Machine builders use pneumatic cylinders to drive levers and flaps. The cylinder has to swing as the lever moves, and the frame it hangs from is seldom square. If the rear pivot cannot give a little in every direction, the piston rod carries side load and its seals wear. These users need a rear male clevis mount with a spherical eye for ISO 15552 cylinders of 50 mm bore. It bolts to the rear cap and pivots in a standard narrow fork (AB6), which is bought separately.

The mount works all day in dusty factory air, in places that nobody reaches with a grease gun. It is a mid-priced catalogue accessory: cost matters, but a loose or seized pivot costs the user more. Fitting should need only ordinary hand tools.

The maker is a pneumatics firm with machining, presses and an assembly shop. It buys from foundries, forges, extruders, sheet-metal shops, moulders, and bearing and fastener stockists.

| Subject | Target or limit |
|---|---|
| Yearly volume | 10,000 |
| Cylinder | 50 mm bore, 20 mm rod, up to 10 bar, push and pull |
| Strength | factor of 2 against yield |
| Rear cap | 65 mm square, not to be overhung; spigot 40 mm diameter x 4 mm; four M8 threads on a 46.5 mm square |
| Mounting face to pivot (ISO 15552, MP6) | 27 ± 0.2 mm |
| Eye beyond the pivot | 21 mm at most |
| Fork | gap 21 H14, 45 mm over the cheeks, nose radius 18 mm, pin 16 mm |
| Misalignment in the fork | at least 4° in every direction |
| Mass without screws | 200 g at most |
| Lubrication | none in service |
| Temperature | −20 to +80 °C |

## Design

**What the cylinder does to the mount**

At 10 bar (1 N/mm²) the piston pushes π/4 × 50² = 1,960 N. On the rod side it pulls π/4 × (50² − 20²) = 1,650 N. At 4° of misalignment, 1,960 × sin 4° = 137 N acts along the pin. I size the bearing's retention for 15°, the bearing's own tilt rating, which gives 507 N.

The standard fixes the pivot height, pin, fork and screws. What remains is to fit a strong eye and room for a tilting fork into 27 mm.

**A ball that fills the fork**

| Option | Result |
|---|---|
| Narrow bearing, 16 x 30 x 14 | Leaves 7 mm of the gap to fill with two loose spacers |
| Wide bearing, steel on bronze | Fits the gap but needs grease |
| Wide bearing, 16 x 32 x 21, PTFE-lined | Fits pin and gap, runs dry |

I take the third, a GE 16 PW to ISO 12240-1 series K, bought as one unit. The ball is 20.95 mm wide at mid-tolerance (20.9 to 21 mm), so even the widest just enters the smallest fork gap. Push on the projected sphere gives 1,960 / (28.6 × 13.4) = 5 MPa, which is light for a PTFE liner.

**One piece from cap to eye**

| Body | At the brief's limits |
|---|---|
| Steel plate with welded eye | A 62.5 x 62.5 x 6 plate weighs about 125 g after its recess and holes; the bearing's 79 g takes it past 200 g before there is an eye |
| Cast iron, same shape | About 34 cm³ x 7.2 = 245 g, plus 79 g of bearing |
| Aluminium milled from a block | About 185 cm³ of block for 34 cm³ of part |
| Die-cast aluminium | 171 g with the bearing; little machining |

At 10,000 a year a die is reasonable, so the body is die-cast A380.

The lug is 15 mm thick at the pivot, as wide as the race. That leaves 3 mm to each fork cheek. The crown radius is 20.5 mm, inside the 21 mm limit, with 4.5 mm of metal over the bearing. The flanks spread toward the base, and a sloping rib runs down each.

**Making room for the fork's nose**

The platform under the lug is 11.5 mm high, only 15.5 mm below the pivot. The nose has a radius of 18 mm, so it would hit. Lowering the whole base would leave little metal above the spigot recess. I sink a dish 24.5 mm wide in front of and behind the lug instead, and keep the rim high.

When the fork tilts 4° toward the base, its outer corner drops to 18 cos 4° + 22.5 sin 4° = 19.5 mm below the pivot. A level floor at the dish's starting height, 19.2 mm below, would be struck. The floor therefore falls 2.5° outward and lies 20.1 mm below the pivot at that corner, which leaves 0.6 mm.

On a slant the nose nears the dish's edge, √(12.25² + 15.5²) = 19.8 mm from the pivot, or 19.6 mm with the pivot low. That leaves less than the casting can stray, so the dish must be wider.

The price is thin metal: 2.4 mm over the recess and about 2.2 mm over the rear pocket.

**Keeping the race in a lug no wider than itself**

Circlips need grooves and shoulders outside the race. They would widen the lug to 20 mm or more and use up the room for tilt.

A press fit alone is not safe when hot. The seat is bored 0.018 to 0.036 mm under 32 mm, and the race may be 0.011 mm under, so the least interference is 0.007 mm. Aluminium outgrows brass by about 2 × 10⁻⁶ × 60 × 32 = 0.004 mm between 20 and 80 °C, which leaves only 0.003 mm.

So I press the race in and coin both mouths of the seat over its chamfers, 0.25 mm each. In shear a lip holds about π × 32 × 0.25 × 92 MPa = 2.3 kN, against 507 N.

At −20 °C the tightest fit grows to 0.039 mm, and the ball has only 0.03 mm of play. Whether it stays free has to be worked out before the seat's size is fixed.

The bearing goes in from behind. Its lowest point is 11.0 mm above the mounting face, which is below the platform, so the rear rim has a notch of 18 mm radius about the pivot axis. The boring bar and the die's slide core use the same way in.

**Holding on to the cap**

A recess 40 mm in diameter and 4.5 mm deep centres the mount on the spigot, with 0.5 mm left at its end. Four 9 mm holes clear the M8 screws, which need only a 6 mm hex key. The corner seats are 6 mm thick, so M8 x 20 screws engage 14 mm. A 13 mm head stands 1.5 mm from the seat's walls and 0.7 mm from the radius at their foot.

A base as large as the cap would overhang it whenever a casting came out large or sat askew. Four things move its edge outward:
- The casting's size, held to ±0.3 mm, gives 0.15 mm a side.
- The recess may lie 0.2 mm off the middle of the casting.
- Play on the spigot gives up to 0.2 mm.
- The screws have up to 0.75 mm of play each way in their holes, 32.9 mm from the centre. The mount can turn by that much, which moves the end of a straight edge 0.75 × 23.25 / 32.9 = 0.53 mm.

Together that is 1.08 mm, so the base is 62.5 mm square and lies 1.25 mm inside the cap on every side.

In pull each screw carries 1,650 / 4 = 413 N. Taken as a cantilever 8 mm long and 16 x 6 mm in section, a corner sees 413 × 8 / 96 = 34 MPa.

**What the die asks of the shape**

The die parts at the underside, and a slide forms the eye. Outer walls have 2° of draft, the lug's faces 1°, the screw-seat walls 3° and the rim pockets 5°. Sharp corners get radii of 0.6 and 0.8 mm. The base's outer edge is modelled sharp, and a note on the die drawing gives it 0.6 mm as well. Four flat marks on the platform take ejectors.

Solid legs beside the eye would cool last and turn porous. A pocket 15 mm high goes up into each from below and stops about 3.3 mm from the bearing seat. Three shallow pockets thin the rim. The front rim stays solid, because the metal enters there.

| Piece | Material | Process |
|---|---|---|
| Body | aluminium A380 | die cast; underside, recess, holes and eye machined; mouths coined |
| Race | brass, PTFE liner | bought with the ball |
| Ball | bearing steel 100Cr6 | bought with the race |
| Four screws M8 x 20, ISO 4762 | steel 8.8 | bought, packed loose |

**Order of assembly**

1. Wash the body, gauge the seat and locate the body by its screw holes.
2. Press the bearing in from behind, pushing only on the race, up to a fixed stop.
3. Coin both mouths in one stroke.
4. Check that the ball moves freely, then pack with the screws.

**Check against the brief**

| Target | Verdict |
|---|---|
| 10,000 a year, mid price | Process suits the volume; not costed: die, alloy and bearing have to be priced before release |
| Strength, factor 2 | Not met by the sum: 1.5 in push; not shown in pull, see below |
| Cap 65 mm, spigot, screws | Met: recess and holes clear, and the 62.5 mm base has 1.25 mm a side against the 1.08 mm that its edge can stray |
| Pivot 27 ± 0.2 mm | 27 mm as drawn, with the eye bored from the finished underside; the drawing must still share the ±0.2 mm between bore height and bearing |
| Eye 21 mm beyond pivot | 20.5 mm, plus 0.15 mm for the casting's size; met once the drawing holds the eye within 0.35 mm of the crown's centre |
| Fork gap and pin | Met: ball 20.95 mm wide, bore 16 H7 |
| 4° in every direction | Met straight toward the base; the worst slanted direction is estimated at 4.7°, or just over 4° with the pivot low, and the casting's tolerance can take it below 4°: not met until the dish is wider, then to be tested |
| 200 g | Met: 171 g |
| No lubrication | Met: lined bearing; wear life to be tested |
| −20 to +80 °C | Lips hold the race when the fit loosens; hot push-out and free movement at −20 °C to be tested |

Two places decide the strength. In pull, the crown's mean stress is 1,650 / (2 × 4.5 × 14.3) = 13 MPa, but bending and the press fit add to it, and both must be worked out to show a factor of 2. In push, the foot bridges the recess. As a straight, freely supported beam of 40 mm span, 15.5 x 6.5 mm in section, with the load spread over the race's 32 mm, it sees 980 × (20 − 8) / 109 = 108 MPa. Against a yield of about 160 MPa that is a factor of only 1.5. The real foot is an arch joined to the base and should do better, but no sum shows that it reaches 2. The spigot and the bearing leave no height for a deeper foot, so the body must be die-cast in an alloy with a yield of at least 2 × 108 = 216 MPa plus the stress of the press fit at its tightest. Such an alloy will cost more and probably need heat treatment. As the load reverses all day, foot and crown also need a fatigue sum in it. A load test has to prove the foot, and a trial has to show that the lips can be coined in this alloy.

I accept the first and third of these points; the other two stay open:
- The bearing cannot be replaced, since pressing it out shears a lip. A worn mount is changed whole.
- It has no seals; only the race's close edge wipes the ball. A wear test in dust must show that this is enough, or the bearing needs seals.
- Nothing in the bearing stops the tilt. The fork does that by touching the body.
- At large swing angles the fork can meet the base, so the first stroke must be run slowly. The free swing has to be worked out with the fork's foot and stated in the catalogue.

The model that follows still has the A380 body. This holds up its release: please order no die until the stronger alloy has been chosen and the dish widened, and sell no mount until castings from that die have passed the tests.

design.py (build123d, millimetres) builds the pieces and their assembly, and ends with product, the parts list, where each made piece names the folder of its shop programs. Its other words: bodies: what moves as one, the first standing still; joins: how the copies of a body hold; joints: a tree, each at 0 in the pose drawn; order: each copy with the way it comes from, and how far; show: about six seconds of the product at work; stands: false if it is held, hung or bolted down; mounted: what a wall, door or bench holds; set: formed after fitting; part_of: the larger machine; carries: the load of its use; yearly: how many are made in a year; spec: the ratings, loads, sizes and flows of such a product; turn: leaves its place by turning.

FILE: design.py
"""Rear eye mount with a spherical bearing (type MP6) for ISO 15552 and ISO 21287 cylinders of size 50."""
from math import cos, radians, sin, sqrt, tan

from build123d import *


# Base
BASE, INSET, CORNER_R = 65, 1.25, 9.25  # the cap's square; the outline lies inside it by the casting's tolerances and its play on spigot and screws
SCREW_PITCH, SCREW_HOLE_D = 46.5, 9  # ISO 15552 mounting 50, for four M8 socket screws
SPIGOT_D, SPIGOT_DEPTH = 40, 4.5  # recess H11 over the ISO 15552 cap's spigot of 40 x 4
SEAT_Z, DECK_Z, PLATFORM_Z = 6, 9, 11.5  # screw seats, side decks, middle platform
HEAD_ROOM, SEAT_R = 16, 7  # room round each screw head, and the radius of its corner
MARK_D, MARK_DEPTH, MARK_PITCH = 5, 0.2, (34, 26)  # ejector marks
POCKET, POCKET_R, POCKET_AT = (5, 24), 2, 25.6  # pockets under the rim even out the walls, but none at the gate in front
LEG_CORE, LEG_CORE_T = [(7, 0), (19, 0), (18.3, 15), (15, 15)], 9  # a pocket keeps each leg of the lug sound

# Lug
PIVOT_Z = 27  # ISO 15552 size 50
CROWN_R, LUG_T, FLANK_ANGLE = 20.5, 15, 9
RIB_T, RIB_SPAN, RIB_TOP = 8, 57, (19.5, 33)  # each rib runs out in the crown
DISH_W, DISH_L, DISH_Z = 24.5, 51, 7.8  # room for the AB6 fork's nose of R18 x 45
DISH_FALL = 2.5  # each floor falls away from the lug, so that the fork has room for 4 degrees of tilt and one to spare
NOTCH_R = 18  # lets the core, the boring bar and the bearing in from behind
INTERFERENCE = 0.025  # the bearing's seat is bored 0.018 to 0.036 under the race
MOUTH_ANGLE, LEAD_ANGLE = 45, 30  # chamfers of the seat's mouths; the rear one leads the bearing in
LIP = 0.25  # the foot of each chamfer is coined so far over the race's edge

# Die casting
DRAFT, LUG_DRAFT, SEAT_DRAFT, CORE_DRAFT = 2, 1, 3, 5
ROOT_R, EDGE_R = 0.8, 0.6

# Spherical plain bearing GE 16 PW, ISO 12240-1 series K
PIN_D, BALL_CHAMFER = 16, 0.4  # H7 for the pin of an AB6 fork
FORK_GAP, END_PLAY = 21, 0.05  # the AB6 fork's gap is 21 H14
BALL_D, PLAY = 28.58, 0.03  # the ball runs dry on the race's PTFE liner
RACE_D, RACE_W, RACE_CHAMFER, RACE_BEVEL = 32, 15, 0.7, 0.8
TILT = 15  # the bearing's rating each way from square
POSE = 6

EYE_D, SPHERE_D, BALL_W = RACE_D - INTERFERENCE, BALL_D + PLAY, FORK_GAP - END_PLAY
MOUTH_R = sqrt((SPHERE_D / 2) ** 2 - (RACE_W / 2 - RACE_BEVEL) ** 2)
LIP_Y, RUN_OUT = RACE_W / 2 - RACE_CHAMFER + LIP, 1.5  # where the seat's chamfers begin, and how far on they are cut
HEIGHT = PIVOT_Z + CROWN_R
SHOULDER_X, SHOULDER_Z = CROWN_R * cos(radians(FLANK_ANGLE)), PIVOT_Z + CROWN_R * sin(radians(FLANK_ANGLE))
FOOT_X = SHOULDER_X + (SHOULDER_Z - DECK_Z) * tan(radians(FLANK_ANGLE))
PIVOT = Plane.XZ.shift_origin((0, 0, PIVOT_Z))  # its z is the pin's axis, toward the front


def both_sides(*points):
    """Half an outline, followed by its mirror image."""
    return [*points, *((-u, v) for u, v in reversed(points))]


def lug_face(z):
    """Half the lug's thickness at height z."""
    return LUG_T / 2 + (PIVOT_Z - z) * tan(radians(LUG_DRAFT))


def mouth(angle, coined=False):
    """One mouth of the bearing's seat in section (along the pin, radius), from outside inward."""
    r, slope = EYE_D / 2, tan(radians(angle))
    sunk = LIP / sqrt(slope)  # the ring punch sinks as much metal as makes the lip
    lip = [(LIP_Y + sunk, r + sunk * slope), (LIP_Y, r + sunk * slope), (LIP_Y, r - LIP), (LIP_Y - LIP, r)]
    return [(LIP_Y + RUN_OUT, 0), (LIP_Y + RUN_OUT, r + RUN_OUT * slope), *(lip if coined else [(LIP_Y, r)])]


def corners(part, inside):
    """The sharp inside or outside edges above the mounting face."""
    faces = [(face, face.edges()) for face in part.faces()]
    found = []
    for edge in part.edges().filter_by(lambda e: e.center().Z > 0.1):
        normals = [face.normal_at(edge @ 0.5) for face, rim in faces if edge in rim]
        if normals[0].get_angle(normals[-1]) > 10 and edge.is_interior == inside:
            found.append(edge)
    return found


def casting():
    """The body's cast form, without the faces that are machined."""
    with BuildPart() as ribs:
        with BuildSketch(Plane.XZ):
            Polygon(both_sides((RIB_SPAN / 2, DECK_Z), RIB_TOP), align=None)
        extrude(amount=RIB_T / 2, both=True)
        draft(faces().filter_by(Axis.Y), Plane.XY.offset(DECK_Z), DRAFT)
        fillet(edges().group_by(Axis.Z)[1], EDGE_R)

    with BuildPart() as dishes:
        for y in (-BASE / 2, 0, BASE / 2):
            with BuildSketch(Plane.XZ.offset(y)):
                with BuildLine():
                    rim = Line((-DISH_W / 2, PLATFORM_Z), (DISH_W / 2, PLATFORM_Z))
                    ThreePointArc(rim @ 1, (0, DISH_Z - abs(y) * tan(radians(DISH_FALL))), rim @ 0)
                make_face()
        loft(ruled=True)
        with BuildSketch(Plane.YZ):
            lean = PLATFORM_Z * tan(radians(CORE_DRAFT))
            Polygon((lug_face(0), 0), (DISH_L / 2 - lean, 0), (DISH_L / 2, PLATFORM_Z), (lug_face(PLATFORM_Z), PLATFORM_Z), align=None)
            mirror(about=Plane.YZ)
        extrude(amount=BASE, both=True, mode=Mode.INTERSECT)
        with BuildSketch(PIVOT.offset(-LUG_T)):
            Circle(NOTCH_R)
        extrude(amount=-BASE / 2)

    with BuildPart() as leg_core:
        with BuildSketch(Plane.XZ):
            Polygon(LEG_CORE, align=None)
        extrude(amount=LEG_CORE_T / 2, both=True)
        draft(faces().filter_by(Axis.Y), Plane.XY, SEAT_DRAFT)
        fillet(corners(leg_core.part, inside=False), ROOT_R)

    with BuildPart() as body:
        # Base and lug: outlines from the front, the side and above
        with BuildSketch(Plane.XZ):
            with BuildLine():
                Polyline(both_sides((SHOULDER_X, SHOULDER_Z), (FOOT_X, DECK_Z), (BASE, DECK_Z), (BASE, 0)))
                ThreePointArc((SHOULDER_X, SHOULDER_Z), (0, HEIGHT), (-SHOULDER_X, SHOULDER_Z))
            make_face()
        extrude(amount=BASE, both=True)
        with BuildSketch(Plane.YZ):
            Polygon(both_sides((BASE, 0), (BASE, PLATFORM_Z), (lug_face(PLATFORM_Z), PLATFORM_Z), (lug_face(BASE), BASE)), align=None)
        extrude(amount=BASE, both=True, mode=Mode.INTERSECT)
        with BuildSketch():
            RectangleRounded(BASE, BASE, CORNER_R)
        extrude(amount=BASE, taper=DRAFT, mode=Mode.INTERSECT)

        # Screw seats
        with BuildSketch(Plane.XY.offset(SEAT_Z)):
            with GridLocations(BASE, BASE, 2, 2):
                side = BASE - SCREW_PITCH + HEAD_ROOM
                RectangleRounded(side, side, SEAT_R)
        extrude(amount=PLATFORM_Z, mode=Mode.SUBTRACT)
        draft(faces().filter_by(lambda f: abs(f.normal_at().Z) < 1e-6), Plane.XY.offset(SEAT_Z), SEAT_DRAFT)

        # Ribs, dishes and blends
        add(ribs)
        add(dishes, mode=Mode.SUBTRACT)
        fillet(corners(body.part, inside=False), EDGE_R)
        fillet(corners(body.part, inside=True), ROOT_R)

        # Ejector marks
        with BuildSketch(Plane.XY.offset(PLATFORM_Z)):
            with GridLocations(*MARK_PITCH, 2, 2):
                Circle(MARK_D / 2)
        extrude(amount=-MARK_DEPTH, taper=CORE_DRAFT, mode=Mode.SUBTRACT)

        # Pockets underneath
        with BuildSketch():
            with PolarLocations(POCKET_AT, 3, angular_range=270):
                RectangleRounded(*POCKET, POCKET_R)
        extrude(amount=SPIGOT_DEPTH, taper=CORE_DRAFT, mode=Mode.SUBTRACT)
        fillet(edges().filter_by_position(Axis.Z, SPIGOT_DEPTH, SPIGOT_DEPTH + 0.01).filter_by(Plane.XY), ROOT_R)
        add([leg_core.part, leg_core.part.rotate(Axis.Z, 180)], mode=Mode.SUBTRACT)

        # Outline, trimmed last because the blends need the full square; a drawing note rounds its edge by EDGE_R
        with BuildSketch():
            RectangleRounded(BASE - 2 * INSET, BASE - 2 * INSET, CORNER_R - INSET)
        extrude(amount=BASE, taper=DRAFT, mode=Mode.INTERSECT)
    return body.part


def make_body(coined=True):
    with BuildPart() as body:
        add(casting())
        Cylinder(SPIGOT_D / 2, 2 * SPIGOT_DEPTH, mode=Mode.SUBTRACT)
        with GridLocations(SCREW_PITCH, SCREW_PITCH, 2, 2):
            Hole(SCREW_HOLE_D / 2)

        # Bearing seat, with a lip at each mouth
        with BuildSketch(Plane.YZ.shift_origin((0, 0, PIVOT_Z))):
            front = [(-y, r) for y, r in reversed(mouth(MOUTH_ANGLE, coined))]
            Polygon([*mouth(LEAD_ANGLE, coined), *front], align=None)
        revolve(axis=Axis(PIVOT.origin, PIVOT.z_dir), mode=Mode.SUBTRACT)
    return body.part


def make_race():
    """The bearing's brass outer ring, in one with its PTFE liner."""
    with BuildPart() as race:
        Cylinder(RACE_D / 2, RACE_W)
        chamfer(edges().filter_by(GeomType.CIRCLE), RACE_CHAMFER)
        Sphere(SPHERE_D / 2, mode=Mode.SUBTRACT)
        with Locations(Plane.XY.offset(RACE_W / 2), Plane.YX.offset(RACE_W / 2)):
            Cone(MOUTH_R, MOUTH_R + RACE_BEVEL, RACE_BEVEL, align=(Align.CENTER, Align.CENTER, Align.MAX), mode=Mode.SUBTRACT)
    return race.part


def make_ball():
    """The bearing's hardened inner ring."""
    with BuildPart() as ball:
        Sphere(BALL_D / 2)
        Cylinder(BALL_D, BALL_W, mode=Mode.INTERSECT)
        Hole(PIN_D / 2)
        chamfer(edges().filter_by(GeomType.CIRCLE).sort_by(SortBy.RADIUS)[:2], BALL_CHAMFER)
    return ball.part


if __name__ == "__main__":
    assembly = Compound(children=[
        Location((0, 0, 0)) * make_body(),  # Body-1
        Location((0, 0, PIVOT_Z), (90, 0, 0)) * make_race(),  # Race-1
        Location((0, 0, PIVOT_Z), (90 - POSE, 0, 0)) * make_ball(),  # Ball-1
    ])

PUSH, PULL = 1960, 1650  # newtons from a cylinder of 50 at 10 bar
BEARING = "spherical plain bearing GE 16 PW, ISO 12240-1 series K, 16 x 32 x 21, PTFE-lined, maintenance-free"

product = {
    "name": "Spherical rear eye mount for a size 50 cylinder",
    "yearly": 10000,
    "part_of": "pneumatic cylinder",
    "pieces": {
        "Body": {"folder": "body", "material": "aluminium A380", "finish": "aluminium", "set": True},
        "Race": {"bought": BEARING, "material": "brass", "finish": "brass"},
        "Ball": {"bought": BEARING, "material": "bearing steel 100Cr6", "finish": "chrome"},
    },
    "bodies": {"mount": ["Body-1", "Race-1"], "ball": ["Ball-1"]},
    "joins": [["Race-1", "Body-1", "press"], ["Body-1", "Race-1", "stake"]],
    # The ball turns without end. It has no stop of its own: the fork ends its tilt at about 5 degrees
    "joints": [{"name": "swivel", "type": "ball", "on": "mount", "moves": "ball", "at": [0, 0, PIVOT_Z],
                "axis": [0, -cos(radians(POSE)), sin(radians(POSE))],
                "range": {"tilt": [POSE - TILT, POSE + TILT], "lean": [-TILT, TILT], "turn": [-180, 180]}}],
    "order": [
        {"put": ["Body-1"]},
        # Pressed by its race against a stop in a fixture that locates the screw holes; then both mouths are coined
        {"put": ["Race-1", "Ball-1"], "from": [0, 1, 0], "travel": 45},
    ],
    "show": [
        {"move": {"swivel.tilt": POSE + TILT}, "seconds": 1},
        {"move": {"swivel.tilt": POSE - TILT}, "seconds": 1},
        {"move": {"swivel.tilt": POSE, "swivel.lean": TILT}, "seconds": 1},
        {"move": {"swivel.lean": -TILT}, "seconds": 1},
        {"move": {"swivel.lean": 0, "swivel.turn": 90}, "seconds": 1},
        {"move": {"swivel.tilt": 0, "swivel.turn": 0}, "seconds": 1},
    ],
    "stands": False,
    "mounted": ["Body-1"],  # on the cylinder's cap, by four screws ISO 4762 M8x20 that are packed loose
    "carries": [{"on": ["Ball-1"], "newtons": PUSH}],
    "spec": {
        "size": [BASE - 2 * INSET, BASE - 2 * INSET, HEIGHT],
        "grams": 171,
        "mates": [["Body-1", "ISO mounting 50"], ["Ball-1", "AB6 fork 50"]],
        "loads": [{"on": "Ball-1", "newtons": PUSH, "way": [0, 0, -1], "at": [0, 0, PIVOT_Z]},
                  {"on": "Ball-1", "newtons": PULL, "way": [0, 0, 1], "at": [0, 0, PIVOT_Z]},
                  {"on": "Ball-1", "newtons": round(PUSH * sin(radians(TILT))), "way": [0, 1, 0], "at": [0, 0, PIVOT_Z]}],
    },
}
